**Kick-off: pressure-side pool cleaner**

Owners of above-ground pools up to 7.3 m across still vacuum the floor by hand. Our customer makes filter pumps and pool fittings. It wants to offer them a pressure-side floor cleaner, which runs on the filter pump's return water alone and keeps the dirt on board. The customer will assemble it on its own lines, so no piece may need adjusting or hand fitting. Plan for 150,000 a year.

What it has to do:

- **Supply:** 1.1 L/s at 0.4 bar at the cleaner. A sand-filter pump against a blocked outlet can reach 1 bar, and nothing may burst. No electricity.
- **Pull:** 7.5 N at that supply, to drag its hose.
- **Hose:** part of the job. It runs from the customer's return fitting, up to 1 m above the floor, to any point of the floor, and must not wind up. The joint at the cleaner is a nominal 38 mm hose tail with a standard clamp.
- **Travel:** it leaves a wall or obstacle unaided within 45 s, and does not keep to one track.
- **Debris:** sand and leaves, at least 1 L between emptyings. The load stays in when the pump stops or the cleaner is lifted out. The owner empties it without tools.
- **Floor:** vinyl liner with folds up to 6 mm high, which it must cross without damage.
- **Knocks:** 150 N on either end when it runs into the wall.
- **Stance:** it sinks by itself and stays upright if something on the floor catches it.
- **Size and mass:** it fits a carton of 520 x 400 x 330 mm with the hose off, and weighs no more than 5 kg dry without the hose.
- **Environment:** chlorinated water up to 35 °C and full sun, left in the pool all season.

Processes and suppliers are open.

## Design

**What 1.1 L/s can do**

1. **A 13.3 mm nozzle sets the pull.** The hose swivel leaks about 0.06 of the 1.1 L/s. The other 1.04 L/s leaves through 139 mm² at 7.5 m/s, and 1.04 kg/s x 7.5 m/s = 7.8 N. That speed uses 28 kPa of the 40 available. The rest is for the turbine, valve and passages. A 14 mm nozzle would use less, but give 1.04 kg/s x 6.8 m/s = 7.0 N, which is 0.5 N short.

2. **Jets push the cleaner; the wheels run free.** The alternative is a turbine geared to the wheels. Flooded, the cleaner weighs an estimated 12 N. At a friction of 0.3 on a slimy liner, driven wheels could pull only 3.6 N.

3. **The same jet does the sucking.** It fires into a 27 mm mixing tube that ends 135 mm, or five tube diameters, from the nozzle. I estimate that it draws another 1.1 L/s out of the body. This water comes in through a 132 x 16 mm floor slot whose lips stand 9 mm up: 1.1 L/s / (296 x 9 mm²) = 0.4 m/s under them. Each outlet has a hinged flap. Without it, water would enter by the idle outlet and bypass the slot and net.

**Getting away from a wall**

4. **A clock reverses the flow, not a bumper.** A bumper acts sooner, but misses a ladder or fold that stops a wheel. A clock reverses the cleaner whatever has stopped it. The price is waiting at the wall until the next change.

5. **The clock is a turbine, four gear stages and a sleeve valve.** Water leaves the turbine radially at 0.9 m/s between vanes swept back 57°. That gives 1.4 m/s at 24 mm radius, or about 550 rpm free; I count on 510 rpm loaded. Four stages of 53:11 make 539:1, so the sleeve turns once in about 64 s and the jets change every 32 s. The sleeve's window spans 164° and each port about 32°. One port therefore opens before the other has shut, and the flow never stops.

6. **The sleeve is driven through a slipping clutch.** Stalled by grit, the turbine gives 1.1 kg/s x 1.4 m/s x 24 mm = 37 N mm. Times 539 that is 20 N m before friction, which would strip the teeth. Four springy fingers on the last wheel slip past bumps in the sleeve at an estimated 0.6 N m. That loads a tooth with 0.6 N m / 26.5 mm = 23 N.

7. **Four free castors vary the track.** Fixed axles would send the cleaner back along its own line. Each castor trails by 12 mm and carries about 3 N, so a wheel standing crosswise turns it with about 3 x 0.3 x 12 = 11 N mm. A drum sliding on a plain 30 mm radius rim needs 3 x 0.2 x 30 = 18 N mm and would stick. A 608 ball bearing solves that.

8. **The wheels are 72 mm across.** To climb a 6 mm fold, two of them need about 2 x 3 N x 0.66 = 4 N. Wheels of 40 mm would need 6 N and leave little for the hose.

**A body that meets walls and liner**

9. **Round side tubes stand outside the wheels.** A wheel sweeps out to 167 mm from the centre line and the tube rims reach 173.5 mm, so the smooth rims touch a wall first.

10. **Each outlet snout is one piece with its end door.** Two struts behind the door end 0.2 mm short of the shell's bulkhead. If they take the whole 150 N, their ends see 150 / (2 x 1.4 x 14 mm²) = 3.8 MPa. The rear snout is 18 mm longer than the front one.

11. **Two steel bars keep it down.** They add about 4 N under water. If a front wheel catches, the thrust tips with 7.8 N x 110 mm = 0.86 N m, against 12 N x 146 mm = 1.75 N m.

**Hose and pressure**

12. **The hose turns on a ball bearing with a clearance seal.** A lip seal would lose no water, but would rub at 19 mm radius. The stub's tail runs with 0.15 mm of clearance over about 19 mm and loses about 0.06 L/s. Pressure lifts the stub with 1,146 mm² x 0.04 MPa = 46 N, or 115 N at 1 bar. A bayonet nut holds the bearing down.

13. **The hose is 7.5 m long.** The farthest run is about 7.1 m across and 0.7 m up, or 7.13 m. There is no wiring; this is the only line.

14. **The timer case is the pressure vessel.** At 1 bar its cover lifts with 8,990 mm² x 0.1 MPa = 900 N, or 112 N on each of eight screws. The O-ring is squeezed radially by 0.5 mm, so a lifting cover does not unload it.

**Emptying it with wet hands**

15. **Three toggle latches hold the tray.** Screws need a tool. The latches pull with an estimated 20, 20 and 14 N and clamp the net's frame between tray and chassis. A litre of wet sand weighs about 20 N out of the water. The tray holds about 2 L below the net, and a rubber flap shuts the slot when the flow stops.

**Making it, at 150,000 a year**

- Injection moulding for nearly every made piece. It asks for draft, even walls (mostly 2 to 3.5 mm) and openings that slides can reach.
- PVC for shell, tubes, doors and carriers: stiff, and heavier than water. ASA for rims, wheels, nut and flange, which see the sun. ABS for chassis, tray, timer and jets, mostly in shade.
- Acetal for what slides or springs: gears, valve, latches, axle pins and the hose stub. TPE tyres.
- LDPE hose, blow moulded, and spun into a moulded cuff.
- Net mesh and intake flap die cut; the net's PP frame is moulded over the mesh. Ballast sawn from 316 bar.
- Bought: 608 and 6808 bearings, O-rings, pins, washers, the clamp, brush tufts and 27 tapping screws, with 316 for the metal.

**Putting it together**

1. Screw ballast and catch to the chassis.
2. Stack pins, valve, gears and turbine in the timer case. Close it, and push in the nozzles.
3. Screw the timer to the chassis, lower the shell over its neck and screw that on from below.
4. Press on the flange. Set in the stub with its bearing, and lock the nut by 45°.
5. Slide in the venturis with their flaps. Snap on doors, side tubes and rims.
6. Screw on the castors and pin in the wheels.
7. Fit the flap and brushes to the tray. Seat the net and tray, and pin the latches.
8. Push on the hose and tighten its clamp.

For service, the tray comes off by its latches and the hose by its clamp. A castor comes off by one screw once its wheel is out.

**Check against the brief**

- Supply at 0.4 bar: to be tested.
- 1 bar: to be tested. I estimate a peak of 19 MPa in the ABS case.
- Pull 7.5 N: to be tested. On paper the swivel's leak leaves 1.04 L/s for the nozzle, which gives 1.04 kg/s x 7.5 m/s = 7.8 N. That speed takes 28 kPa of the 40, so the loss in turbine, valve and passages has to be measured against the 12 left, and the pull itself behind venturi and flap, as 7.8 N is only 4% over.
- Hose reach: 7.5 m for 7.13 m in a straight line, which leaves 0.37 m for its bends; to be tested. Its joint to the return fitting: missed, as it is still to be designed. Before release the hose needs a second cuff at that end, made to the size of the customer's fitting, which we have to ask for, and a clamp to keep it on at 1 bar. The model doesn't have this cuff and clamp yet.
- Hose tail of 38 mm with a standard clamp: met, the stub measures 37.8 to 38.8 mm under the cuff, and a 32-50 mm clamp closes on the cuff's 46 mm. Winding up: met, the swivel turns without end.
- Leaving a wall in 45 s: 32 s at the estimated turbine speed, or 34 s with the swivel's leak; to be tested. It does wait there meanwhile.
- Changing track: to be tested, as it depends on how the castors swing round.
- Debris: capacity met, about 2 L for the 1 L asked. Pick-up, and holding the load when lifted, to be tested.
- Emptying without tools: met, three levers worked by hand free the tray.
- Folds of 6 mm: clearance under the body met, with its lowest lips at 9 mm; on a flat liner only tyres and bristles touch. Climbing a fold with the hose in tow: not shown. The fold takes about 4 N of the 7.8, which leaves 3.8 N for a hose that may need 7.5. Unless tests show that a run-up carries it over, the hose has to be changed to drag with less than 3.8 N. More thrust can't close the gap alone: fold and hose would take 11.5 N, and even all 0.4 bar at the nozzle would give less than 10 N.
- 150 N knock: struts at 3.8 MPa; the whole door to be tested.
- Sinking and stance: to be tested; the margin against tipping is about two on an estimated 12 N.
- Carton: met, 458 x 347 x 284 mm in 520 x 400 x 330 mm.
- Mass: estimated at 4.0 kg; to be weighed.
- No adjusting: not yet shown, though no step calls for any. Ribs on the swivel's bearing seats and a flange that grips at any height take up tolerances. The latches' pull rests on hooks moulded 0.8 mm short, so the tolerances of tray, net frame and chassis have to be added up against that.
- Environment: to be tested, above all acetal in chlorine.

Two weak spots stay open. The clutch's slipping torque will scatter with friction and moulding. Before release it has to be measured on moulded parts, and the height of the bumps changed if it strays toward the 0.1 N m that turns the sleeve or the 3 N m or so that the teeth bear. The swivel's steady leak costs 0.9 N of pull; if the measured pull falls short, its 0.15 mm gap or the nozzle has to shrink.

design.py (build123d, millimetres) builds the pieces and their assembly, and ends with product, the parts list, where each made piece names the folder of its shop programs. Its other words: bodies: what moves as one, the first standing still; joins: how the copies of a body hold; joints: a tree, each at 0 in the pose drawn; stops: copies that meet at the end of a range; couples: gears, screws, belts and cables; rolls: how it runs on the floor; order: each copy with the way it comes from, and how far; show: about six seconds of the product at work; along: threaded on before the wire is fixed; bends: pressed aside as the other moves; limbs: a latch, tab or flap that bends as part of its piece; yearly: how many are made in a year; spec: the ratings, loads, sizes and flows of such a product; turn: leaves its place by turning. Part 1 of 3:

FILE: design.py
"""Pressure-side pool floor cleaner. X runs across, Y along the side tubes, Z up.

Water from the hose turns a turbine, whose gear train turns a sleeve valve once in 64 s.
The valve feeds the front and the rear jet in turn. The jet drives the cleaner and, through
its venturi, draws pool water in by the floor slot, through the tray and the net.
"""

import functools
import math

from build123d import *


WALL = 2.5
DRAFT, LEAST_DRAFT = 1.0, 0.55
GRIP, ABS_GRIP = 0.045, 0.02  # of a press fit, on the radius; ABS bears less
SCREW_D, SCREW_CLEAR, SCREW_PILOT = 4.2, 4.6, 3.2  # tapping screws 4.2
SMALL_D, SMALL_CLEAR, SMALL_PILOT = 2.9, 3.3, 2.2  # tapping screws 2.9

# Dome
DOME_HALF = [(84, 90), (82, 135), (77, 163), (68.5, 188), (54.5, 208), (34, 221.5)]  # x, z at full crown
CROWN_Z, SPRING_Z = 228, 135
DOME_WALL = 3.5  # leads the stiff PVC melt from the crown to the tube ends
DOME_ROWS = [(-230, 226), (-100, 228.7), (0, 227), (100, 221), (230, 207)]  # y, crown
SCOOP_ROWS = [(-126, 67, 192), (-60, 52, 203), (0, 48, 206), (60, 51, 202), (126, 63, 191)]  # y, and x, z of its root
FACE_Y, FACE_Z, FACE_LEAN = 196, 113, 38.3  # the end face at the door's sill
FRAME_H, SKIRT_Y, SKIRT_Z = 1.9, 203.5, 96
ARCH_HALF = [(73, 104), (73, 135), (70, 163), (61.5, 186), (48.5, 204), (29.5, 216)]
ARCH_TOP = {-1: 221.5, 1: 213}
BOSS_R, BOSS_Z, BOSS_HOLE = 39.5, 229, 29.8
VENT_R, VENT_W = 32.3, 5  # four notches in the hole's edge let the dome's air out
LABEL_PLAN = [(-45, -60, 3), (0, -54, 150), (45, -60, 3), (49, -92, 1), (0, -76, 60), (-49, -92, 1)]
FLASH_PLANS = [[(32, 42, 3), (39, 35, 2), (51, 108, 1), (24, 90, 4)], [(24, 49, 1), (14, 100, 2), (6, 92, 3), (11, 59, 3)]]
DIMPLE = 0.6

# Deck, side tubes and posts
DECK_Z, DECK_BLEND, DECK_COVE = 140, 14, 6
WEB_Y, WEB_LEAN = 195, 34
FLOOR_Z = 84.5  # the shell's walls stand on the chassis
SIDE_IN, SIDE_OUT = 99.5, 101.4
BULKHEAD_Y = 135
TUBE_X, TUBE_Z, TUBE_R = 135, 125, 35.5
BORE_R = 32.8
MOUTH_Y, MOUTH_LEAN = 183, 36.5
RIM_R, RIM_BORE, RIM_T, RIM_SLEEVE, RIM_NOTCH = 38.5, 31.3, 3, 23.3, 19
WINDOW_W, WINDOW_L, WINDOW_TOP_Y, WINDOW_LOW_Y = 12, 8, 144, 196
BARB_END = WINDOW_L / 2 - 0.1
SEAM_Y, TAB_Y, TAB_HALF, EAVE_X, EAVE_R = 121, 104, 10, 117, TUBE_R + 0.3
CATCH_Y, CATCH_W = 112, 9
MID_R, MID_FLAT, MID_WALL = 32.7, 31, 2.1
PANEL_Y, PANEL_TOP, PANEL_LOW, LUG_Y = 88, 24, -24, 29
GRIP_Y, GRIP_PITCH, GRIP_COUNT = 72, 4.5, 6
POST_X, POST_Y, POST_R, POST_Z = 118, 158, 34.3, 80
CASTOR_BEARING, CASTOR_BEARING_Z = (8, 22, 7), 80  # ball bearing 608
CASTOR_HUB_Z, CASTOR_HUB_TOP = CASTOR_BEARING_Z - 2, CASTOR_BEARING_Z + CASTOR_BEARING[2] + 1.5
TOWER_X, TOWER_Y, TOWER_Z = 90, 72, 124
NOSE_RIB_X = 74.5

# Doors and snouts
DOOR_HALF, DOOR_CORNER_Z, DOOR_TOP_Z, DOOR_GAP = 71.5, 161.5, 183, 0.4
JET_Z = 110
SNOUT_R, SNOUT_TOP, SNOUT_WALL, SNOUT_NOTCH = 23.5, 135, 2.2, 30
SNOUT_TIP = {-1: 220, 1: 238}
PIPE_END_Y = 150
RECESS_HALF, RECESS_Z, RECESS_TOP = 24, 137, 152
DOOR_FLASHES = [[(-41, 152, 3), (-66, 156), (-66, 148), (-42, 121), (-35, 121), (-34, 136)], [(75, 141), (-2, 184), (-75, 184), (-75, 170), (-21, 156), (-10, 150), (22, 146), (75, 128)]]
APRON_Z = 104
GROOVE_FIRST, GROOVE_PITCH = 9, 5.5
GROOVES = [(11, 115), (12.5, 116), (14, 118), (16, 120), (18, 125)]  # x and z at which each runs out
ARM_X, ARM_Z, ARM_H, STRUT_X, DOOR_WEB_Y = 40, 126, 12, 55, 168

# Castors
TRAIL, WHEEL_R, TREAD_W, TREAD_RIBS, TYRE_SEAT = 12, 36, 25, 64, 32
HUB_HALF, AXLE_D, AXLE_NECK = 18.7, 8, 6.6
DRUM_R, DRUM_TOP, BAND_R = 30.2, 83, 36
SNAP_HALF, SNAP_T, SNAP_GAP, SNAP_BARB, SNAP_TURN = 2.5, 1.2, 1.2, 0.55, -30  # three arms in the hub, between the roof's ribs
BARB_Z = CASTOR_BEARING_Z + CASTOR_BEARING[2] + 0.2
CHEEK_X, CHEEK_Y = 19.2, 3
AXLE_BOSS_R, AXLE_HEAD_X, AXLE_TIP_X = 10, 28, 30

# Hose swivel
FLANGE_R, FLANGE_T = 38.8, 3
NUT_R, NUT_TOP, NUT_LOBES = 34, 241.5, 12
NUT_SEAT = BOSS_Z + FLANGE_T + 1.2  # the gap takes up the tolerances of shell and timer, and lets the dome's air out
BEAD = 0.55  # of the cuff, in the stub's groove under the clamp
NECK_R, NECK_OUT, NECK_TOP, NUT_END_Z = 26.35, BOSS_HOLE - 0.35, NUT_SEAT - 0.2, 216
LUG_R, LUG_HALF, LUG_Z, LUG_H, LOCK_TURN, DETENT_AT = 27.9, 8, 221, 2.8, 45, 102  # the nut's two lugs
LUG_RUN = 13.5  # a lug's window runs on so far, right into the groove down which the lug enters
STUB_R, STUB_BORE, STUB_Z, STUB_TOP = 19, 16.3, 186, 284  # 38 mm hose tail
SWIVEL_BEARING, SWIVEL_BEARING_Z = (40, 52, 7), 208.8  # ball bearing 6808
CRUSH = 0.2  # both its rings sit on eight low ribs, which give where a moulded seat comes out tight
COLLAR_R, COLLAR_Z, INLET_R = 21.5, SWIVEL_BEARING_Z - WALL, 16.5
SEAL_GAP = 0.15  # round the stub's tail: a clearance seal, 19 long, that doesn't rub and passes 0.06 L/s
WELD_SHEAR = 0.2  # on the radius: the hose's foot melts off so much as it is spun into the cuff
CUFF_R, CUFF_Z, CUFF_BAND_R, CUFF_BAND_Z, CUFF_TOP = 23, 247, 25, 287, 309
HOSE_R, HOSE_ROOT, HOSE_PITCH, HOSE_WALL, HOSE_WAVES, HOSE_Z = 25.2, 23, 5.7, 0.9, 13, 290
CLAMP_Z, CLAMP_W, CLAMP_T, CLAMP_TURN = 265, 12, 0.8, -34

# Chassis, net and tray
TRAY_X, TRAY_Y, TRAY_END, TRAY_SIDE = 126, 156, 46, 62  # half sizes, and half lengths of end and side
PLATE_Z, RIM_Z = FLOOR_Z - WALL, 68
RIM_GAP = 0.3  # the latches' pull goes through the net frame, not through the rims
MESH_RIB_Y, LEDGE_RIB_Y, KEY_Z, SADDLE_Y = (24.5, 50, 86), 14, 61, 72
NET_Z, NET_H, NET_W, MESH_T = 70.5, 6, 16, 0.5
MESH_Z = NET_Z + 2.2
BELLY_Z, BELLY_Y, BELLY_RISE, BELLY_X, BELLY_BILGE = 22, 32, 14, 90, 45  # its flat, and the slopes beyond
SLOT_HALF, SLOT_Y, SLOT_TOP, MOUTH_Z = 66, 8, 38, 9
BRUSH_HALF, BRUSH_Y, BRUSH_W, BRUSH_H, TUFTS, TUFT_PITCH, TUFT_D = 70, 17, 12, 6, 9, 13.5, 5
TUFT_SPLAY = 11  # across a tuft where the floor spreads it
BRUSH_SCREW_X = 64
PEG_Y, PEG_X, PEG_D, PEG_HOLE, FLAP_T = SLOT_Y + 4.5, (-54, -18, 18, 54), 4, 3.5, 1
BALLAST_X, BALLAST, BALLAST_SCREW_Y, BALLAST_HOLE = 76, (25, 125, 10), 40, 9.5

# Toggle latches: u runs outward from the ledge's root
LEDGE_U, LEDGE_Z, LEDGE_T, LEDGE_GROOVE = 11.5, 77, 4.2, 1
PIVOT_U, PIVOT_Z, LINK, PAST_CENTRE = 9, 66, 11, 36  # the hook's pin passes dead centre by 36 degrees, which lets the hook back by 1.1
LINK_U, LINK_Z = PIVOT_U - LINK * math.sin(math.radians(PAST_CENTRE)), PIVOT_Z - LINK * math.cos(math.radians(PAST_CENTRE))
LEVER_HALF, HOOK_HALF, LIP_HALF, EAR_HALF, LATCH_PIN, BARREL_R = 16, 19, 15.5, 23, 3, 3.5
HOOK_BACK, HOOK_T, HOOK_CHIN = 13, 1.6, 61
HOOK_PULL = 0.8  # the springy hook is moulded so much too short: it pulls with 20 N when shut and 60 N at dead centre (14 and 42 at the end)
NOSE_Z = LEDGE_Z - LEDGE_GROOVE - HOOK_PULL + HOOK_T / 2
LEVER_OPEN = 126
CATCH_X, CATCH_ROOT, CATCH_SCREW_Y, CATCH_PEG = -42, 168, 164, 8
CATCH_HALF, CATCH_RIB_X, CATCH_RIB_TOP = 22, (-23.5, -43.5, -63), 92

# Timer and valve
MODULE, PINION_TEETH, WHEEL_TEETH, SHIFT, BACKLASH = 1, 11, 53, 0.35, 0.25
GEAR_Y = MODULE * (PINION_TEETH + WHEEL_TEETH) / 2
STAGE = WHEEL_TEETH / PINION_TEETH  # four stages give 539 : 1
GEAR_Z, GEAR_STEP, PINION_H, WHEEL_H, GEAR_PIN = 136.5, 6, 6.5, 4.5, 4
CASE_Y, CASE_R, CASE_FLOOR, CASE_TOP, CASE_FLANGE, CASE_SCREW_R = 12, 52, 131, 172, 57, 61
CASE_WALL, CASE_EAR, COVER_T = 3.3, 5.8, 3.5
SPIGOT_R, GLAND_R, GLAND_H = CASE_R - 0.5, CASE_R + 1.5, 3.3  # squeeze the 2.5 cord across, however the cover lifts
VALVE_R, VALVE_Z, VALVE_TOP, VALVE_PLAY, VALVE_WINDOW = 22, 96.8, 137, 0.25, 164
FINGER_R, FINGER_T, FINGER_Z, CLUTCH_BUMPS, CLUTCH_DEPTH = 18.9, 2, 128, 12, 0.5
CENTRE_PIN_Z, SIDE_PIN_Z = 100, 130  # the floors of their seats
CENTRE_PIN_L, SIDE_PIN_L, PIN_FLOAT = 80, 40, 0.6
PORT_W, PORT_H = 12, 18
SOCKET_Y, SOCKET_R, LEG_X, LEG_Z = 38, 11.15, 35, 114
TURBINE_R, VANES, VANE_H = 26, 8, 8
VANE_LINE = [(12.3, 0), (17.6, -3.8), (20.9, -12)]
NOZZLE_D, NOZZLE_TIP = 13.3, 47
THROAT_R, BELL_R, VENTURI_Y0, THROAT_Y, VENTURI_SEAT, VENTURI_Y1 = 13.5, 18, 54, 62, 136.5, 182  # five throats from the nozzle to the end
COLLAR_OUT, KEEL_HALF, KEEL_Z = 21.4, 1, 88.8  # the collar enters the snout's pipe
FLAP_R, FLAP_PIN, KNUCKLE_HALF, HINGE_Y, HINGE_Z = 16.4, 2, 7.2, VENTURI_Y1 + 2.2, JET_Z + 18.7

SIGNS = (1, -1)
CORNERS = [(1, -1), (-1, -1), (1, 1), (-1, 1)]
CASE_SCREWS = [(CASE_SCREW_R * math.cos(a), CASE_Y + CASE_SCREW_R * math.sin(a)) for a in map(math.radians, range(0, 360, 45))]
LATCHES = [Pos(TRAY_X, 0), Rot(Z=180) * Pos(TRAY_X, 0), Pos(CATCH_X, -CATCH_ROOT) * Rot(Z=-90)]


def tan(degrees):
    return math.tan(math.radians(degrees))


def at_x(x):
    """Sketch plane with coordinates y, z."""
    return Plane.YZ.offset(x)


def at_y(y):
    """Sketch plane with coordinates x, z; its normal points to -Y."""
    return Plane.XZ.offset(-y)


def at_z(z):
    return Plane.XY.offset(z)


def outline(points, plane=Plane.XY):
    """A face through corners (u, v), or (u, v, radius) where they are rounded."""
    if sum(a[0] * b[1] - b[0] * a[1] for a, b in zip(points, [*points[1:], points[0]])) < 0:
        points = points[::-1]
    face = Face(Wire.make_polygon([(p[0], p[1], 0) for p in points]))
    for u, v, radius in (p for p in points if len(p) == 3):
        face = face.fillet_2d(radius, [face.vertices().sort_by_distance((u, v, 0))[0]])
    return plane * face


def oblong(u0, u1, v0, v1, plane=Plane.XY, radius=None):
    corner = (radius,) if radius else ()
    return outline([(u0, v0, *corner), (u1, v0, *corner), (u1, v1, *corner), (u0, v1, *corner)], plane)


def disc(radius, plane=Plane.XY, u=0, v=0):
    return plane * Pos(u, v) * Face(Wire.make_circle(radius))


def block(x0, x1, y0, y1, z0, z1):
    return Solid.make_box(abs(x1 - x0), abs(y1 - y0), abs(z1 - z0), Plane((min(x0, x1), min(y0, y1), min(z0, z1))))


def prism(face, way):
    return Solid.extrude(face, Vector(way))


def blend(*faces):
    """A ruled solid through like outlines."""
    return Solid.make_loft([f.outer_wire() for f in faces], ruled=True)


def turned(points, axis=Axis.Z):
    """A solid of revolution from (radius, place along the axis)."""
    return Plane(axis.position, z_dir=axis.direction) * Solid.revolve(outline(points, Plane.XZ), 360, Axis.Z)


def upright(x, y):
    return Axis((x, y, 0), (0, 0, 1))


def along_y(x, z):
    return Axis((x, 0, z), (0, 1, 0))


def along_x(y, z):
    return Axis((0, y, z), (1, 0, 0))


def pin(radius, root, tip, axis=Axis.Z, draft=DRAFT):
    """A drafted pin, or the hole that such a pin leaves: radius at its root, less at its tip."""
    return turned([(0, root), (radius, root), (radius - abs(tip - root) * tan(draft), tip), (0, tip)], axis)


def cored(radius, mouth, end, axis=Axis.Z):
    """A cored hole: radius holds at its end, and it opens toward its mouth by the least draft."""
    return pin(radius + abs(end - mouth) * tan(LEAST_DRAFT), mouth, end, axis, LEAST_DRAFT)


def waisted(radius, start, waist, end, axis=Axis.Z):
    """A through hole left by two core pins that meet at its waist."""
    flare = tan(LEAST_DRAFT)
    return turned([(0, start), (radius + (waist - start) * flare, start), (radius, waist), (radius + (end - waist) * flare, end), (0, end)], axis)


def rib(x0, x1, y0, y1, root, tip, draft=0.6):
    """A drafted upright rib: its sizes hold at the tip, and it grows toward its root."""
    g = abs(tip - root) * tan(draft)
    return blend(oblong(x0 - g, x1 + g, y0 - g, y1 + g, at_z(root)), oblong(x0, x1, y0, y1, at_z(tip)))


def sides(*shapes):
    return [s for shape in shapes for s in (shape, shape.mirror(Plane.YZ))]


def ends(*shapes):
    return [s for shape in shapes for s in (shape, shape.mirror(Plane.XZ))]


def corners(*shapes):
    return ends(*sides(*shapes))


def around(shape, count, axis=Axis.Z, start=0):
    return [shape.rotate(axis, start + k * 360 / count) for k in range(count)]


def face_y(z, proud=0.0):
    """Where the sloping end face lies at height z."""
    return FACE_Y - (z - FACE_Z) * tan(FACE_LEAN) + proud / math.cos(math.radians(FACE_LEAN))


def mouth_y(z, back=0.0):
    """Where the face of a mouth rim lies at height z."""
    return MOUTH_Y - (z - TUBE_Z) * tan(MOUTH_LEAN) - back / math.cos(math.radians(MOUTH_LEAN))


def web_y(z, back=0.0):
    """Where the web between dome and tube ends at height z."""
    return WEB_Y - (z - SKIRT_Z) * tan(WEB_LEAN) - back / math.cos(math.radians(WEB_LEAN))


def between(rule, offset, z0=70, z1=240):
    """All that lies between the sloping planes of both ends."""
    return prism(outline([(-rule(z0, offset), z0), (rule(z0, offset), z0), (rule(z1, offset), z1), (-rule(z1, offset), z1)], at_x(-200)), (400, 0, 0))


def slab(rule, inner, outer, z0=70, z1=240):
    """The layer between two parallel sloping planes at the +Y end."""
    return prism(outline([(rule(z0, inner), z0), (rule(z0, outer), z0), (rule(z1, outer), z1), (rule(z1, inner), z1)], at_x(-200)), (400, 0, 0))


# ---------------------------------------------------------------- shell


def arch(half, top, place, inset=0.0):
    """A closed arch through the points of its right half and its top, drawn in by inset."""
    run = [Vector(x, z) for x, z in [*half, (0, top), *[(-x, z) for x, z in half[::-1]]]]
    curve = Edge.make_spline(run)
    points = []
    for k in range(17):
        point, way = curve.position_at(k / 16), curve.tangent_at(k / 16)
        points.append(Vector(place(point.X - way.Y * inset, point.Y + way.X * inset)))
    return Wire([Edge.make_spline(points, parameters=list(range(17))), Edge.make_line(points[-1], points[0])])


def lowered(half, top, full):
    """The half arch with its crown brought from full down to top."""
    return [(x, z if z <= SPRING_Z else SPRING_Z + (z - SPRING_Z) * (top - SPRING_Z) / (full - SPRING_Z)) for x, z in half]


@functools.cache
def dome(inset=0.0):
    return Solid.make_loft([arch(lowered(DOME_HALF, top, CROWN_Z), top, lambda x, z: (x, y, z), inset) for y, top in DOME_ROWS])


def nose_profile(inset, z0):
    """The dome's side view: sloping faces over nearly upright skirts."""
    proud = -inset if inset else FRAME_H + 0.4
    knee = SKIRT_Z + (face_y(SKIRT_Z, proud) - SKIRT_Y + inset) / (tan(FACE_LEAN) - tan(3))
    half = [(face_y(knee, proud) + (knee - z0) * tan(3), z0), (face_y(knee, proud), knee, 12 - inset), (face_y(240, proud), 240)]
    return prism(outline(half + [(-p[0], *p[1:]) for p in half[::-1]], at_x(-120)), (240, 0, 0))


def scoop(inset):
    """The crescent step in the dome's shoulder."""
    rows = [(y, x - 0.6 * inset, z - 0.9 * inset) for y, x, z in SCOOP_ROWS]
    return Solid.make_loft([outline([(x, z), (x + 30, z - 13), (x + 30, z + 32), (x - 12, z + 32)], at_y(y)).outer_wire() for y, x, z in rows])


def arch_panel(end):
    """The sunk panel inside the raised arch of an end face, with a ramp all round."""
    half = lowered(ARCH_HALF, ARCH_TOP[end], ARCH_TOP[-1])
    wires = [arch(half, ARCH_TOP[end], lambda x, z: (x, end * (face_y(z) + proud * math.cos(math.radians(FACE_LEAN))), z + proud * math.sin(math.radians(FACE_LEAN))), -1.35 * proud) for proud in (0, FRAME_H + 0.5)]
    return Solid.make_loft(wires, ruled=True) & block(-100, 100, -300, 300, FACE_Z - 1, 240)


def deck(inset, z0, half):
    """The shelf that runs from the dome into both tubes."""
    top = DECK_Z - inset
    if inset:
        points = [(half, z0), (half - (top - z0) * tan(0.6), top, 1.5)]
    else:
        points = [(half, z0), (half, TUBE_Z + 26), (EAVE_X - 4, TUBE_Z + 27), (SIDE_OUT + 1.3, top, DECK_BLEND), (DOME_HALF[1][0] - 0.4, top, DECK_COVE), (DOME_HALF[1][0] - 4, top + 11)]
    section = outline(points + [(-p[0], *p[1:]) for p in points[::-1]], at_y(-220))
    return prism(section, (0, 440, 0)) & between(web_y, inset)


@functools.cache
def shell_room(inset=WALL):
    """The room under dome and deck."""
    with BuildPart() as room:
        add(dome(inset * DOME_WALL / WALL) & nose_profile(inset, SKIRT_Z - 2))
        add(boss(inset))
        add(sides(scoop(inset * DOME_WALL / WALL)), mode=Mode.SUBTRACT)
        add(deck(inset, FLOOR_Z - 6, SIDE_IN + 0.1 + (WALL - inset) * 0.7))
    return room.part


def door_outline(gap, y):
    half, low = DOOR_HALF + gap, FACE_Z - gap
    points = [(-half, DOOR_CORNER_Z + gap / 2), (-half, low), (half, low), (half, DOOR_CORNER_Z + gap / 2)]
    edges = [Edge.make_line(a, b) for a, b in zip(points, points[1:])]
    return at_y(y) * Face(Wire([*edges, Edge.make_three_point_arc(points[-1], (0, DOOR_TOP_Z + gap), points[0])]))


def door_opening():
    """Door, snout notch, keyed venturi hole and snap windows of the +Y end, as its slide forms them."""
    window = blend(oblong(ARM_X - 2.6, ARM_X + 1.3, ARM_Z - 6.4, ARM_Z + 6.4, at_y(BULKHEAD_Y - 4)), oblong(ARM_X - 3.6, ARM_X + 2.3, ARM_Z - 7.4, ARM_Z + 7.4, at_y(215)))
    return [
        blend(door_outline(DOOR_GAP - 0.1, 137.5), door_outline(DOOR_GAP + 0.65, 215)) & slab(face_y, -WALL - FRAME_H - 1, 80, FACE_Z - 3, 190),
        blend(oblong(-SNOUT_NOTCH, SNOUT_NOTCH, 86, FACE_Z + 3, at_y(186)), oblong(-SNOUT_NOTCH - 0.5, SNOUT_NOTCH + 0.5, 85.5, FACE_Z + 3.5, at_y(215))),
        pin(BELL_R + 1.15, 215, BULKHEAD_Y - 4, along_y(0, JET_Z), 0.6),
        blend(*[oblong(-KEEL_HALF - g, KEEL_HALF + g, KEEL_Z - g, JET_Z, at_y(y)) for y, g in ((BULKHEAD_Y - 4, 0.2), (215, 1.1))]),
        *sides(window),
    ]


def tube_bore():
    """The bore of one tube end, as its slide forms it."""
    return pin(BORE_R + 1.05, 215, TAB_Y - 1, along_y(TUBE_X, TUBE_Z), 0.54)


def tube_bay():
    """The gap between two tube ends, less the eave and the four tabs."""
    tab, far = TUBE_X + TAB_HALF, TUBE_X + 45
    over = [(far, SEAM_Y), (tab, SEAM_Y, 2), (tab, TAB_Y, 4), (EAVE_X + 8, TAB_Y, 6), (EAVE_X, GRIP_Y + 12, 25)]
    under = [(far, SEAM_Y), (tab, SEAM_Y, 2), (tab, TAB_Y, 4), (TUBE_X - TAB_HALF, TAB_Y, 4), (TUBE_X - TAB_HALF, SEAM_Y, 2), (SIDE_OUT + 0.2, SEAM_Y)]
    over, under = ([*half, *[(p[0], -p[1], *p[2:]) for p in half[::-1]]] for half in (over, under))
    return [
        prism(outline(over, at_z(TUBE_Z)), (0, 0, 45)),
        prism(outline(under, at_z(TUBE_Z)), (0, 0, -45)) & gutter(),
        pin(BORE_R - 0.05, -TAB_Y, TAB_Y, along_y(TUBE_X, TUBE_Z), 0),
    ]


def tube_gate():
    """The way in for a side tube: outboard of its axis the tabs are flat, and only its barbs spring them."""
    return blend(*[oblong(-SEAM_Y, SEAM_Y, TUBE_Z - BORE_R - g, TUBE_Z + BORE_R + g, at_x(TUBE_X + x)) for x, g in ((0, 0.2), (90, 1.7))])


def gutter():
    """The room under a tube, outside the side wall."""
    section = outline([(SIDE_OUT, FLOOR_Z - 2), (200, FLOOR_Z - 2), (200, TUBE_Z), (SIDE_OUT + 0.5, TUBE_Z)], at_y(-220))
    return prism(section, (0, 440, 0)) & between(web_y, WALL)


def tube_windows():
    """Windows for the barbs of a rim and of a side tube: those on top, then those underneath."""
    def window(half_w, y, half_l, way):
        return rib(TUBE_X - half_w, TUBE_X + half_w, y - half_l, y + half_l, TUBE_Z + way * 38, TUBE_Z + way * 30, 2)

    return [[window(WINDOW_W / 2, y, WINDOW_L / 2, way), window(CATCH_W / 2, CATCH_Y, CATCH_W / 2, way)] for y, way in ((WINDOW_TOP_Y, 1), (WINDOW_LOW_Y, -1))]


def grip_rib(radius, k, axis):
    y = GRIP_Y + k * GRIP_PITCH
    return turned([(radius - 1, y - 1.4), (radius + 1, y - 0.7), (radius + 1, y + 0.7), (radius - 1, y + 1.4)], axis)


def boss(inset):
    """The seat of the hose swivel, which flares into the dome."""
    r = BOSS_R - inset
    return turned([(0, BOSS_Z - inset), (r, BOSS_Z - inset), (r + 0.3, BOSS_Z - 8 - inset / 2, 9 + inset), (r + 9, BOSS_Z - 17.5 - inset / 2), (0, BOSS_Z - 17.5 - inset / 2)])


@functools.cache
def make_shell():
    post = upright(POST_X, POST_Y)
    with BuildPart() as shell:
        add(dome() & between(face_y, FRAME_H))
        fillet([max(f.edges(), key=lambda e: e.length) for f in shell.faces().filter_by(GeomType.PLANE) if f.center().Z > FACE_Z], 3)
        add(nose_profile(0, SKIRT_Z), mode=Mode.INTERSECT)
        add([arch_panel(end) for end in SIGNS], mode=Mode.SUBTRACT)
        dimples = [prism(outline(plan, at_z(195)), (0, 0, 40)) for plan in (LABEL_PLAN, *FLASH_PLANS, *[[(-p[0], *p[1:]) for p in plan] for plan in FLASH_PLANS])]
        add([d - dome(DIMPLE) for d in dimples], mode=Mode.SUBTRACT)
        add(boss(0))
        add(sides(scoop(0)), mode=Mode.SUBTRACT)
        add(deck(0, FLOOR_Z, TUBE_X - 10).cut(*sides(gutter())))
        add(shell_room(), mode=Mode.SUBTRACT)
        add(ends(block(-140, 140, BULKHEAD_Y + 1, 220, FLOOR_Z - 1, SKIRT_Z)), mode=Mode.SUBTRACT)
        add(sides(pin(TUBE_R, -220, 220, along_y(TUBE_X, TUBE_Z), 0) & between(mouth_y, RIM_T)))
        # eave and tabs stand proud of the tube ends at a seam; the grip ribs run on over the eave
        tube = along_y(TUBE_X, TUBE_Z)
        add(sides(pin(EAVE_R, -SEAM_Y, SEAM_Y, tube, 0) & block(0, TUBE_X, -200, 200, DECK_Z - 1, 170)))
        add(corners(block(TUBE_X, TUBE_X + TAB_HALF + 1, TAB_Y - 1, SEAM_Y, TUBE_Z - TUBE_R + 0.1, TUBE_Z + EAVE_R)))
        pad = pin(EAVE_R + 0.15, GRIP_Y + 1.5 * GRIP_PITCH, GRIP_Y + (GRIP_COUNT - 0.5) * GRIP_PITCH, tube, 0).fuse(*[grip_rib(EAVE_R, k, tube) for k in range(2, GRIP_COUNT)])
        add(corners(pad & block(EAVE_X - 8, TUBE_X, 0, 200, DECK_Z + 7, 170)))
        # bulkheads, nose ribs and screw bosses
        inside = ends(rib(-SIDE_IN - 1, SIDE_IN + 1, BULKHEAD_Y - 0.9, BULKHEAD_Y + 0.9, 200, FLOOR_Z, 0.51))
        inside += corners(rib(NOSE_RIB_X - 0.6, NOSE_RIB_X + 0.6, BULKHEAD_Y, 205, 180, SKIRT_Z + 1, 0.51))
        inside += corners(pin(5, DECK_Z, FLOOR_Z, upright(SIDE_IN - 7, BULKHEAD_Y), 0.6) & block(0, 120, BULKHEAD_Y, 150, 0, 200))
        add([i & shell_room(WALL / 2) for i in inside])
        add(corners(pin(4.7, DECK_Z - 1, TOWER_Z, upright(TOWER_X, TOWER_Y))))
        # castor posts, each with a spindle for its bearing
        sleeve = turned([(POST_R - 2, POST_Z), (POST_R, POST_Z), (POST_R + 0.6, DECK_Z - 1), (POST_R - 2.6, DECK_Z - 1)], post)
        hollow = pin(POST_R - 2, POST_Z, DECK_Z - 1, post, 0.58) & shell_room().fuse(block(0, 200, 0, 220, 70, TUBE_Z - 5)) & between(web_y, WALL)
        add(corners(hollow - pin(TUBE_R, 0, 220, along_y(TUBE_X, TUBE_Z), 0)), mode=Mode.SUBTRACT)
        add(corners((sleeve & between(web_y, WALL / 2)).fuse(sleeve & block(0, 200, 0, 220, 70, SKIRT_Z + 0.5))))
        r, seat = CASTOR_BEARING[0] / 2, CASTOR_BEARING_Z + CASTOR_BEARING[2]
        add(corners(turned([(0, CASTOR_BEARING_Z + 0.1), (r - 0.5, CASTOR_BEARING_Z + 0.1), (r, CASTOR_BEARING_Z + 0.6), (r, seat), (r + 1.6, seat), (r + 1.9, 104), (0, 104)], post)))
        # ribs that catch the drum's rim when a wheel is knocked
        pads = around(rib(POST_X + 27, POST_X + POST_R - 1, POST_Y - 0.7, POST_Y + 0.7, DECK_Z - 1, DRUM_TOP + 0.7), 6, post)
        add(corners(*[pad & between(web_y, WALL / 2) for pad in pads]))
        add(corners(tube_bore(), *sum(tube_windows(), [])), mode=Mode.SUBTRACT)
        add(sides(*tube_bay(), tube_gate()), mode=Mode.SUBTRACT)
        add(ends(*door_opening()), mode=Mode.SUBTRACT)
        add([rib(x - 1.1, x + 1.1, -BULKHEAD_Y - 2, -BULKHEAD_Y + 2, FLOOR_Z - 1, CATCH_RIB_TOP + 0.3, 2) for x in CATCH_RIB_X], mode=Mode.SUBTRACT)
        add(turned([(0, BOSS_Z + 1), (BOSS_HOLE, BOSS_Z + 1), (BOSS_HOLE, BOSS_Z - WALL + 1.2), (BOSS_HOLE + 1.2, BOSS_Z - WALL), (0, BOSS_Z - WALL)]), mode=Mode.SUBTRACT)
        add(around(block(0, VENT_R, -VENT_W / 2, VENT_W / 2, BOSS_Z - 5, BOSS_Z + 1), 4, start=45), mode=Mode.SUBTRACT)
        add(corners(cored(SCREW_PILOT / 2, CASTOR_BEARING_Z, CASTOR_BEARING_Z + 13.5, post), cored(SCREW_PILOT / 2, TOWER_Z, TOWER_Z + 14.3, upright(TOWER_X, TOWER_Y))), mode=Mode.SUBTRACT)
    return shell.part


def side_tube_core(way):
    """Half of a side tube's bore, as its slide forms it."""
    def section(y, less):
        return disc(MID_R - MID_WALL - less, at_y(y)) & oblong(MID_WALL - MID_FLAT + less, 40, -40, 40, at_y(y))

    return blend(section(0, 1.1).face(), section(way * (SEAM_Y + 4), -0.04).face())


@functools.cache
def make_side_tube():
    """About its own axis; +X is its outer side."""
    axis, end = along_y(0, 0), SEAM_Y - 0.6

    def skin(proud):
        return pin(MID_R + proud, -end - 1, end + 1, axis, 0)

    def panel(inset):
        return prism(oblong(inset - PANEL_Y, PANEL_Y - inset, PANEL_LOW + inset, PANEL_TOP - inset, at_x(10), 9 - inset), (30, 0, 0))

    with BuildPart() as tube:
        add(pin(MID_R, -end, end, axis, 0))
        add(block(-40, -MID_FLAT, -130, 130, -40, 40), mode=Mode.SUBTRACT)
        add(panel(0) & skin(1.3))
        add(panel(4) - skin(-0.2), mode=Mode.SUBTRACT)
        swoosh = outline([(-PANEL_Y + 8, 16, 3), (-PANEL_Y + 18, 0, 14), (-28, -2, 10), (-22, 16, 3)], at_x(10))
        add(prism(swoosh, (30, 0, 0)) - skin(-0.7), mode=Mode.SUBTRACT)
        add(prism(outline([(-16, 9, 2), (20, -10, 60), (PANEL_Y - 8, -12, 3), (PANEL_Y - 8, 16, 3), (-17, 16, 2)], at_x(10)), (30, 0, 0)) - skin(-0.7), mode=Mode.SUBTRACT)
        for k in range(GRIP_COUNT):
            add(ends(grip_rib(MID_R, k, axis) & block(max(-16, 1.6 * k - 17.5), 0, 0, 130, 0, 40)))
        add(ends(blend(oblong(LUG_Y - 1.3, LUG_Y + 1.3, -MID_R - 7, -MID_R + 4, at_x(0), 1), oblong(LUG_Y - 1, LUG_Y + 1, -MID_R - 6.8, -MID_R + 4, at_x(12), 0.9))))
        for way in SIGNS:
            ramp = [(-4.4, way * (MID_R - 1)), (4.5, way * (MID_R - 1)), (4.5, way * (MID_R + 0.9)), (0, way * (MID_R + 1)), (-4.4, way * (MID_R - 0.4))]
            add(ends(prism(outline(ramp, at_y(CATCH_Y - 3.8)), (0, 7.6, 0))))
        add([side_tube_core(way) for way in SIGNS], mode=Mode.SUBTRACT)
    return tube.part


def rim_notch(way):
    """The notch in a rim's flange, through which the mould forms the barb behind it."""
    y = (WINDOW_TOP_Y if way > 0 else WINDOW_LOW_Y) + BARB_END
    box = blend(oblong(-RIM_NOTCH / 2 + 0.5, RIM_NOTCH / 2 - 0.5, way * 20, way * 45, at_y(y)), oblong(-RIM_NOTCH / 2, RIM_NOTCH / 2, way * 20, way * 45, at_y(y + 25)))
    return box - pin(BORE_R - 0.1, y - 1, y + 26, along_y(0, 0), 0.8)


@functools.cache
def make_mouth_rim():
    """On the axis of its tube, at the +Y end."""
    axis, down = along_y(0, 0), Pos(0, 0, -TUBE_Z)
    with BuildPart() as rim:
        add(pin(RIM_R, 150, 220, axis, 0) & down * slab(mouth_y, RIM_T, 0))
        fillet(rim.faces().filter_by(GeomType.PLANE).sort_by(Axis.Y)[-1].edges(), 1.5)
        add(pin(BORE_R + 1, 215, 120, axis, 0.75) & down * slab(mouth_y, RIM_T + RIM_SLEEVE, RIM_T - 1))
        for way, y in ((1, WINDOW_TOP_Y), (-1, WINDOW_LOW_Y)):
            root = BORE_R + (y - TAB_Y) * tan(0.54)
            barb = turned([(root - 1, y - 3.7), (root - 0.2, y - 3.7), (root + 0.7, y), (root + 0.8, y + BARB_END), (root - 1, y + BARB_END)], axis)
            add(barb & block(-WINDOW_W / 2 + 0.4, WINDOW_W / 2 - 0.4, 0, 220, 0, way * 40))
            add(rim_notch(way), mode=Mode.SUBTRACT)
        add(pin(RIM_BORE + 0.6, 215, 120, axis, 0.75), mode=Mode.SUBTRACT)
    return rim.part


def d_section(y, radius, top, corner):
    """The snout's section: flat on top, round below."""
    face = Face(Wire([
        Edge.make_three_point_arc((-radius, JET_Z), (0, JET_Z - radius), (radius, JET_Z)),
        Edge.make_line((radius, JET_Z), (radius, top)), Edge.make_line((radius, top), (-radius, top)), Edge.make_line((-radius, top), (-radius, JET_Z))]))
    return at_y(y) * face.fillet_2d(corner, face.vertices().group_by(Axis.Y)[-1])


def snout_taper(y0, grow0, y1, grow1, corner):
    return blend(*[d_section(y, SNOUT_R + grow, SNOUT_TOP + grow, corner) for y, grow in ((y0, grow0), (y1, grow1))])


def snout_grooves(tip):
    cuts = []
    for k, (x, z) in enumerate(GROOVES):
        y = tip - GROOVE_FIRST - k * GROOVE_PITCH
        path = [(x - 3, SNOUT_TOP + 2), (x, SNOUT_TOP - 0.6), (SNOUT_R + 0.1, SNOUT_TOP - 0.8, 4.5), (SNOUT_R + 0.3, z), (SNOUT_R + 4, z - 1), (SNOUT_R + 4, SNOUT_TOP + 3)]
        cuts.append(prism(outline(path, at_y(y - 1.1)), (0, 2.2, 0)))
    return cuts


def arm_notch():
    """The notch behind a snap arm's barb, which takes the bulkhead."""
    return block(ARM_X + 1.25, 120, BULKHEAD_Y - 1.4, VENTURI_SEAT, ARM_Z - ARM_H, ARM_Z + ARM_H)


def door(tip):
    """An end door with its snout, at the +Y end."""
    with BuildPart() as part:
        add(blend(door_outline(-0.1, 137.5), door_outline(0.65, 215)) & slab(face_y, -WALL, 0))
        add([prism(outline(flash, at_y(130)), (0, 80, 0)) & slab(face_y, -0.4, 2) for flash in DOOR_FLASHES], mode=Mode.SUBTRACT)
        add(prism(oblong(0.6 - SNOUT_NOTCH, SNOUT_NOTCH - 0.6, APRON_Z, FACE_Z + 1, at_y(180)), (0, 40, 0)) & slab(face_y, -WALL, 0))
        add(snout_taper(tip, 0, 170, (tip - 170) * tan(0.7), 3) & slab(face_y, -WALL / 2, 70))
        cap = blend(*[oblong(-SNOUT_R - g, SNOUT_R + g, JET_Z + 4 - g, SNOUT_TOP + g - 0.5, at_y(y), 4) for y, g in ((tip - 4, 1.2), (170, 1.2 + (tip - 170) * tan(0.7)))])
        add(cap & slab(face_y, -WALL / 2, 70))
        add(snout_taper(PIPE_END_Y, -0.1, 219, 0.6, 3) & slab(face_y, -60, -WALL / 2))
        back = face_y(RECESS_TOP + 2)
        add(blend(oblong(-RECESS_HALF - 2, RECESS_HALF + 2, SNOUT_TOP - 1, RECESS_TOP + 2, at_y(back - WALL), 4), oblong(-RECESS_HALF - 2.5, RECESS_HALF + 2.5, SNOUT_TOP - 1.5, RECESS_TOP + 2.5, at_y(190), 4)) & slab(face_y, -60, -WALL / 2))
        add(blend(oblong(-RECESS_HALF + 2, RECESS_HALF - 2, RECESS_Z + 0.5, RECESS_TOP - 0.2, at_y(back), 3), oblong(-RECESS_HALF, RECESS_HALF, RECESS_Z, RECESS_TOP + 0.3, at_y(back + 16), 3)), mode=Mode.SUBTRACT)
        # wings that hold the venturi on its seat, and snap arms
        wing = blend(oblong(SNOUT_R - 1.2, 32, FACE_Z + 1.4, FACE_Z + 3, at_y(VENTURI_SEAT + WALL + 0.2)), oblong(SNOUT_R - 1.8, 33, FACE_Z + 0.8, FACE_Z + 3.6, at_y(200)))
        arm = blend(*[oblong(ARM_X - 0.3 - g, ARM_X + 2.05 + g, ARM_Z - ARM_H / 2 + 0.6 - g, ARM_Z + ARM_H / 2 - 0.6 + g, at_y(y)) for y, g in ((BULKHEAD_Y - 8, 0), (200, 0.75))])
        lead_in = prism(outline([(ARM_X + 0.8, BULKHEAD_Y - 8), (ARM_X + 2.3, BULKHEAD_Y - 2.5), (ARM_X + 2.3, BULKHEAD_Y - 8)], at_z(ARM_Z - ARM_H)), (0, 0, 2 * ARM_H))
        add(sides(wing & slab(face_y, -70, -WALL / 2), (arm & slab(face_y, -70, -WALL / 2)) - lead_in - arm_notch()))
        # webs and struts that carry a knock on the snout to the bulkhead
        strut = blend(*[oblong(STRUT_X - 0.7 - g, STRUT_X + 0.7 + g, ARM_Z - 8 - g, ARM_Z + 6 + g, at_y(y)) for y, g in ((VENTURI_SEAT, 0), (200, 0.65))])
        web = blend(*[oblong(SNOUT_R - 1.2, STRUT_X, ARM_Z - 0.75 - g, ARM_Z + 0.75 + g, at_y(y)) for y, g in ((DOOR_WEB_Y, 0), (200, 0.35))])
        add(sides(*[brace & slab(face_y, -70, -WALL / 2) for brace in (strut, web)]))
        add(snout_taper(tip - 2.5, -SNOUT_WALL, PIPE_END_Y - 1, (tip - PIPE_END_Y) * tan(0.52) - SNOUT_WALL, 2.5), mode=Mode.SUBTRACT)
        lip = SNOUT_R - SNOUT_WALL - 0.1
        add([prism(d_section(tip - 4, lip, JET_Z + 18, 1), (0, 5, 0)), pin(lip - 0.1, tip - 4, tip + 1, along_y(0, JET_Z + 0.6), 0) & block(-20, 20, 0, 300, JET_Z, 140)], mode=Mode.SUBTRACT)
        add(sides(*snout_grooves(tip)), mode=Mode.SUBTRACT)
    return part.part


@functools.cache
def make_front_door():
    return door(SNOUT_TIP[-1])


@functools.cache
def make_rear_door():
    return door(SNOUT_TIP[1])


# ---------------------------------------------------------------- castors


def under_band(top, back=-45, z0=10):
    """All below a plane that sinks toward the axle; top is its height at the front of the band."""
    return prism(outline([(back, z0), (45, z0), (45, top - 81 * tan(11)), (back, top - (back + BAND_R) * tan(11))], at_x(-50)), (100, 0, 0))


def carrier_room(inset):
    drum = pin(DRUM_R + 0.9 - inset, 18, DRUM_TOP - inset, draft=0.8)
    return drum.fuse(pin(BAND_R + 0.4 - inset, 18, 64) & under_band(59 - inset))


def carrier_hem(lift=0.0):
    """What lies under the carrier's lower edge."""
    low = WHEEL_R - AXLE_BOSS_R
    points = [(-45, 51.5), (-8, 40, 30), (TRAIL - 7, low + 2), (45, low + 2)]
    return prism(outline([(-45, 5), (45, 5)] + [(p[0], p[1] + lift, *p[2:]) for p in points[::-1]], at_x(-50)), (100, 0, 0))


def carrier_flank(x0, y0):
    """The open side behind the band, as its slide forms it."""
    return blend(oblong(y0 + 0.2, 45, 10, DRUM_TOP - 2.2, at_x(x0)), oblong(y0 - 0.2, 45, 10, DRUM_TOP - 1.8, at_x(x0 + 24)))


def axle_boss_bore(seat, bore):
    """The axle's hole and the pocket round its sleeve, which ends at x = seat."""
    r = bore / 2 + 0.05
    return turned([(0, 45), (8.3, 45), (7.9, CHEEK_X + WALL), (r + 1.9, CHEEK_X + WALL), (r + 1.7, seat), (r, seat), (r, CHEEK_X - 1), (0, CHEEK_X - 1)], along_x(TRAIL, WHEEL_R))


def barb_windows():
    """The gaps in the hub's shoulder, through which the core forms the barbs."""
    column = pin(CASTOR_BEARING[1] / 2 + 0.3, CASTOR_HUB_Z - 1, BARB_Z, draft=0.6) & block(-SNAP_HALF - 0.5, SNAP_HALF + 0.5, 7, 20, 70, 100)
    return around(column, 3, start=SNAP_TURN)


def snap_slots():
    """The room round each snap arm, from the hub's shoulder up."""
    half = SNAP_HALF + SNAP_GAP
    return around(rib(-half, half, 7, CASTOR_BEARING[1] / 2 + 3.2, CASTOR_HUB_TOP + 1, CASTOR_BEARING_Z, DRAFT), 3, start=SNAP_TURN)


def snap_arms():
    """They stand free in the hub's wall, and their barbs spring in over the bearing's outer ring."""
    r, root = CASTOR_BEARING[1] / 2, CASTOR_BEARING_Z - 0.5
    back = r + 0.3 + SNAP_T
    arm = turned([(r, root), (back, root), (back - 0.15, CASTOR_HUB_TOP), (r + 0.3, CASTOR_HUB_TOP), (r - SNAP_BARB, BARB_Z + 0.3), (r - SNAP_BARB, BARB_Z), (r, BARB_Z)])
    return around(arm & rib(-SNAP_HALF, SNAP_HALF, 7, 20, root, CASTOR_HUB_TOP), 3, start=SNAP_TURN)

@functools.cache
def make_carrier():
    """About its post's axis; the wheel trails to +Y."""
    axle, cheek = along_x(TRAIL, WHEEL_R), CHEEK_X + WALL
    with BuildPart() as carrier:
        add(carrier_room(0))
        add(carrier_room(2.2), mode=Mode.SUBTRACT)
        web = blend(oblong(CHEEK_X + 0.5, 40, CHEEK_Y - 1.6, CHEEK_Y + 1, at_z(24)), oblong(CHEEK_X, 40, CHEEK_Y - 2.3, CHEEK_Y + 1, at_z(DRUM_TOP - 1)))
        add(sides(web & carrier_room(1)))
        add(block(-45, 45, CHEEK_Y + 0.5, 45, 10, DRUM_TOP - 2.2), mode=Mode.SUBTRACT)
        add(sides(blend(*[oblong(x, cheek + 0.5, CHEEK_Y - 1.4 - g, y, at_z(z)) for x, y, z, g in ((CHEEK_X + 0.5, TRAIL + 9, WHEEL_R - 4, 0), (CHEEK_X - 0.1, TRAIL + 9.6, DRUM_TOP - 1, 0.6))])))
        add(carrier_hem(), mode=Mode.SUBTRACT)
        add(sides(carrier_flank(cheek, CHEEK_Y)), mode=Mode.SUBTRACT)
        # axle bosses, each under a shelf and two ribs
        shelf = blend(oblong(CHEEK_Y - 1, TRAIL + 9, 48.3, 50.7, at_x(cheek - 1)), oblong(CHEEK_Y - 1, TRAIL + 8.6, 48.6, 50.4, at_x(BAND_R))) & pin(BAND_R - 0.5, 40, 60)
        ribs = [blend(oblong(y - 1, y + 1, 49.5, DRUM_TOP - 1.5, at_x(cheek - 1)), oblong(y - 0.8, y + 0.8, 49.5, DRUM_TOP - 1.5, at_x(DRUM_R + 1))) & carrier_room(0.5) for y in (TRAIL - 3.5, TRAIL + 3)]
        add(sides(shelf, *ribs))
        add([pin(AXLE_BOSS_R + 0.2, CHEEK_X + 0.6, AXLE_TIP_X + 6, axle), pin(AXLE_BOSS_R + 0.2, -CHEEK_X - 0.6, -AXLE_HEAD_X - 4, axle)])
        add([axle_boss_bore(AXLE_TIP_X, AXLE_NECK), axle_boss_bore(AXLE_HEAD_X, AXLE_D).mirror(Plane.YZ)], mode=Mode.SUBTRACT)
        # hub for the bearing's outer ring, with a shoulder under it, three barbed arms round it and ribs across the roof
        r, seat = CASTOR_BEARING[1] / 2 - GRIP, CASTOR_BEARING_Z + CASTOR_BEARING[2]
        add(around(rib(r + 1, 25.5, -0.7, 0.7, DRUM_TOP - 0.5, seat, 1), 6, start=30))
        add(turned([(0, CASTOR_HUB_Z), (r + 2.4, CASTOR_HUB_Z), (r + 2.7, DRUM_TOP - 1), (r + 2.6, CASTOR_HUB_TOP), (0, CASTOR_HUB_TOP)]))
        add(turned([(0, CASTOR_HUB_Z), (r - 1.5, CASTOR_HUB_Z), (r - 1.5, CASTOR_BEARING_Z), (r, CASTOR_BEARING_Z), (r + 7.1 * tan(LEAST_DRAFT), seat + 0.1), (r + 0.3, CASTOR_HUB_TOP), (0, CASTOR_HUB_TOP)]), mode=Mode.SUBTRACT)
        add(snap_slots(), mode=Mode.SUBTRACT)
        add(snap_arms())
        add(barb_windows(), mode=Mode.SUBTRACT)
    return carrier.part


def wheel_slots():
    slot = blend(oblong(13, 27, 3.4, 4.8, at_z(10), 0.6), oblong(12.7, 27.3, 3.1, 5.1, at_z(20), 0.9))
    return around(slot.rotate(upright(20, 4), 20), 5)


def wheel_dish():
    """All inside the middle of a wheel half's wall."""
    return turned([(0, -3), (TYRE_SEAT - 1, -3), (TYRE_SEAT - 1, TREAD_W / 2 + 0.7), (23.5, 16.2, 12), (0, 16.2)])


@functools.cache
def make_wheel_half():
    """Axis Z, seam on z = 0. Two of them, welded, hold a tyre; the slots let the wheel flood."""
    lip = TREAD_W / 2 + 0.1
    with BuildPart() as half:
        add(turned([(0, 0), (6.2, 0), (6.4, 15.3), (23, 15.3, 10), (TYRE_SEAT - 2.5, lip - 0.6), (TYRE_SEAT - 2, 0), (TYRE_SEAT - 0.15, 0), (TYRE_SEAT, lip),
                    (WHEEL_R - 1.6, lip), (WHEEL_R - 1.65, lip + 1.6), (24, 17.5, 14), (8, 17.5), (7, HUB_HALF), (0, HUB_HALF)]))
        # ribs whose tips centre the other half
        add(around(rib(TYRE_SEAT - 5.5, TYRE_SEAT - 2.3, -0.7, 0.7, 16, -2.5).fuse(rib(TYRE_SEAT - 3, TYRE_SEAT - 1, -0.6, 0.6, 16, 0)) & wheel_dish(), 5, start=50))
        add(wheel_slots(), mode=Mode.SUBTRACT)
        add(pin(AXLE_D / 2 + 0.32, -1, HUB_HALF + 1, draft=0.52), mode=Mode.SUBTRACT)
    return half.part


@functools.cache
def make_tyre():
    """Axis Z, ribbed crosswise."""
    def tread(z, less):
        pitch, points = 2 * math.pi / TREAD_RIBS, []
        for k in range(TREAD_RIBS):
            for share, depth in ((-0.27, 0), (0.27, 0), (0.38, 1.3), (0.62, 1.3)):
                points.append(((WHEEL_R - depth - less) * math.cos((k + share) * pitch), (WHEEL_R - depth - less) * math.sin((k + share) * pitch)))
        return outline(points, at_z(z))

    with BuildPart() as tyre:
        add(blend(tread(-TREAD_W / 2, 0.35), tread(0, 0), tread(TREAD_W / 2, 0.35)))
        add(turned([(0, -TREAD_W / 2), (TYRE_SEAT - 0.2, -TREAD_W / 2), (TYRE_SEAT - 0.35, 0), (TYRE_SEAT - 0.2, TREAD_W / 2), (0, TREAD_W / 2)]), mode=Mode.SUBTRACT)
    return tyre.part


@functools.cache
def make_axle_pin():
    """Along X, fluted, with a split tip that snaps through the carrier's boss."""
    r, neck, head, barb = AXLE_D / 2, AXLE_NECK / 2, -AXLE_HEAD_X, AXLE_TIP_X + 0.1
    with BuildPart() as axle:
        add(turned([(0, head - 2), (5.6, head - 2), (5.6, head), (r, head), (r, HUB_HALF - 0.6), (neck, HUB_HALF + 0.2), (neck, barb), (r - 0.05, barb), (r - 0.05, barb + 1.2), (neck - 0.7, barb + 5), (0, barb + 5)], Axis.X))
        add([block(AXLE_TIP_X, 40, -5, 5, way * 2.3, way * 5) for way in SIGNS], mode=Mode.SUBTRACT)
        add([rib(HUB_HALF + 1.5, 40, -1, 1, way * 5, 0, 1) for way in SIGNS], mode=Mode.SUBTRACT)
        add([rib(head + 1, HUB_HALF - 1.5, -1.2, 1.2, way * 5, way * 1.1, 2) for way in SIGNS], mode=Mode.SUBTRACT)
    return axle.part


# ---------------------------------------------------------------- hose swivel


@functools.cache
def make_flange():
    """Its ribs grip the timer's neck at whatever height the dome lies; the dome's air passes between them."""
    with BuildPart() as flange:
        add(turned([(VENT_R, 0), (FLANGE_R, 0), (FLANGE_R - 0.1, FLANGE_T, 1.5), (VENT_R, FLANGE_T)]))
        grip = neck_outside(BOSS_Z + FLANGE_T / 2) - ABS_GRIP
        add(around(turned([(grip + 0.5, 0), (VENT_R + 1, 0), (VENT_R + 1, FLANGE_T), (grip, FLANGE_T), (grip, 0.6)]) & block(0, 40, -1.2, 1.2, 0, FLANGE_T), 12))
    return flange.part


def stub_radius(z):
    """The stub narrows upward to the size of the hose."""
    return STUB_R + (STUB_TOP - z) * tan(0.75) - 0.1


def tail_radius(z):
    """The stub's tail narrows downward, and so does the bore round it."""
    return STUB_R + (z - STUB_Z) * tan(0.75)


def neck_outside(z):
    return NECK_OUT + (NECK_TOP - z) * tan(0.75)


def neck_radius(z):
    """The bore of the cover's neck, in which the nut turns."""
    return NECK_R + (z - LUG_Z) * tan(0.75)


@functools.cache
def make_ring_nut():
    """Locks in the cover's neck by an eighth of a turn, and holds the bearing's outer ring down against the water's pressure."""
    seat, top, sleeve = NUT_SEAT, CUFF_Z - 0.5, NECK_R - 2.5
    with BuildPart() as nut:
        add(turned([(sleeve + 0.3, NUT_END_Z), (NECK_R - 0.7, NUT_END_Z), (neck_radius(NUT_END_Z + 1) - 0.15, NUT_END_Z + 1), (neck_radius(seat) - 0.15, seat), (NUT_R, seat), (NUT_R - 0.2, NUT_TOP, 1.5),
                    (NUT_R - 4, NUT_TOP, 0.8), (NUT_R - 4.3, seat + WALL), (22, seat + WALL), (21.7, top), (stub_radius(top) + 0.4, top), (stub_radius(seat) + 0.4, seat), (sleeve, seat)]))
        add(around(pin(4.3, NUT_TOP + 1, seat - 1, upright(NUT_R + 2.4, 0), 2), NUT_LOBES, start=180 / NUT_LOBES), mode=Mode.SUBTRACT)
        add(around(rib(21, NUT_R - 3.5, -0.7, 0.7, seat + 1, NUT_TOP - 2.5, 1), 4))
        # lugs, ramped at both ends, and detents
        ramps = outline([(-LUG_HALF, LUG_Z - LUG_H), (LUG_HALF, LUG_Z - LUG_H), (LUG_HALF, LUG_Z - 0.8), (LUG_HALF - 3, LUG_Z), (3 - LUG_HALF, LUG_Z), (-LUG_HALF, LUG_Z - 0.8)], at_y(20))
        add(ends(prism(ramps, (0, 10, 0)) & turned([(sleeve + 1, NUT_END_Z), (LUG_R, NUT_END_Z), (LUG_R, seat), (sleeve + 1, seat)])))
        add(around(pin(1.2, LUG_Z + 5, LUG_Z + 10, upright(NECK_R - 0.7, 0), 0), 2, start=DETENT_AT))
    return nut.part


def bead_line(less):
    """The stub's groove from below, or the cuff's bead that lies in it."""
    return [(stub_radius(CLAMP_Z + z) - depth - less, CLAMP_Z + z) for z, depth in ((-3.5, 0), (-1, BEAD), (1.5, BEAD), (1.55, 0))]


def crush_rib(wall, rise):
    """A rib on a seat of the swivel's bearing, with a lead-in; it stands out from the wall by rise."""
    low, top = SWIVEL_BEARING_Z - 0.5, SWIVEL_BEARING_Z + SWIVEL_BEARING[2]
    return turned([(wall - 3 * rise, low), (wall + rise, low), (wall + rise, top - 1.5), (wall - 3 * rise, top)]) & block(0, 40, -0.6, 0.6, low, top)


@functools.cache
def make_swivel_stub():
    seat, top = SWIVEL_BEARING[0] / 2 + GRIP - CRUSH, SWIVEL_BEARING_Z + SWIVEL_BEARING[2]
    with BuildPart() as stub:
        add(turned([(STUB_BORE + 0.95, STUB_Z), (STUB_R - 0.5, STUB_Z), (tail_radius(STUB_Z + 0.8), STUB_Z + 0.8), (tail_radius(COLLAR_Z), COLLAR_Z), (COLLAR_R, COLLAR_Z), (COLLAR_R, SWIVEL_BEARING_Z),
                    (seat, SWIVEL_BEARING_Z), (seat - SWIVEL_BEARING[2] * tan(LEAST_DRAFT), top), (stub_radius(top + 1), top + 1), *bead_line(0), (stub_radius(STUB_TOP - 1.5), STUB_TOP - 1.5), (STUB_R - 1, STUB_TOP), (STUB_BORE - 0.02, STUB_TOP)]))
        add(around(crush_rib(seat, CRUSH), 8))
    return stub.part


@functools.cache
def make_hose_cuff():
    with BuildPart() as cuff:
        add(turned([(stub_radius(CUFF_Z) + 0.8, CUFF_Z), (CUFF_R, CUFF_Z), (CUFF_R + 0.37, CUFF_BAND_Z - 1.5), (CUFF_BAND_R + 0.2, CUFF_BAND_Z + 1), (CUFF_BAND_R, CUFF_TOP - 6), (HOSE_ROOT + 0.6, CUFF_TOP),
                    (HOSE_ROOT - 0.05, CUFF_TOP), (HOSE_ROOT - 0.3, CUFF_TOP - 1), (HOSE_ROOT - 0.5, HOSE_Z), (stub_radius(HOSE_Z) - GRIP, HOSE_Z), *bead_line(GRIP)[::-1], (stub_radius(CUFF_Z + 1) - GRIP, CUFF_Z + 1)]))
    return cuff.part


def hose_sections(wall=None):
    """The plain end and the waves of the hose; without a wall, the room that they fill."""
    def foot(inset):
        return [(HOSE_ROOT - 0.5 + WELD_SHEAR - inset, HOSE_Z), (HOSE_ROOT - 0.3 + WELD_SHEAR - inset, CUFF_TOP), (HOSE_ROOT - inset, start)]

    def wave(inset):
        rise = [(HOSE_ROOT - inset, 0), (HOSE_ROOT - inset, 0.45 + inset / 2, 0.6 + inset), (HOSE_R - inset, 1.75 + inset / 2, 1.7 - inset)]
        return rise + [(p[0], HOSE_PITCH - p[1], *p[2:]) for p in rise[::-1]]

    def ring(side):
        outside = side(0)
        return turned(outside + (side(wall)[::-1] if wall else [(0, outside[-1][1]), (0, outside[0][1])]))

    start, one = CUFF_TOP + 0.3, ring(wave)
    return [ring(foot), *[Pos(0, 0, start + k * HOSE_PITCH) * one for k in range(HOSE_WAVES)]]


@functools.cache
def make_hose():
    with BuildPart() as hose:
        add(hose_sections(HOSE_WALL))  # the first waves of 7.5 m
    return hose.part


@functools.cache
def make_hose_clamp():
    """Worm-drive clamp with a thumb key; its housing lies on +X."""
    inner = CUFF_R + (CLAMP_Z + CLAMP_W / 2 - CUFF_Z) * 0.37 / (CUFF_BAND_Z - 1.5 - CUFF_Z) - 0.08
    outer, worm = inner + CLAMP_T, along_y(inner + 5.6, 0)
    with BuildPart() as clamp:
        add(turned([(inner - 0.08, -CLAMP_W / 2), (outer, -CLAMP_W / 2), (outer, CLAMP_W / 2), (inner + 0.04, CLAMP_W / 2)]))
        add([block(outer - 0.35, outer + 1, -0.5, 0.5, -3.5, 3.5).rotate(Axis.Z, -34 - 7 * k) for k in range(14)], mode=Mode.SUBTRACT)
        add(block(outer - 0.2, outer + 0.6, 0, 17, -CLAMP_W / 2, CLAMP_W / 2))
        add([block(inner + 0.5, inner + 5.5, -5.5, 5.5, way * 6, way * 8) for way in SIGNS])
        add(prism(oblong(inner + 0.3, inner + 4.6, -7, 7, at_y(-10), 1.2), (0, 20, 0)))
        add(turned([(0, -15), (2, -14.5), (2.4, -11), (4.4, -11, 1), (5, -9.5), (5, 9.5), (3.4, 11), (3.4, 12), (4.6, 12), (4.6, 16), (3.4, 16), (3.4, 18), (0, 18)], worm))
        add(prism(outline([(inner + 1.5, -4.5, 2), (inner + 9.5, -4.5, 2), (inner + 10.5, 21, 4), (inner - 0.5, 21, 4)], at_y(16.5)), (0, 3, 0)))
        add(prism(oblong(inner + 3, inner + 7.5, 7, 17.5, at_y(16), 2), (0, 4, 0)), mode=Mode.SUBTRACT)
    return clamp.part
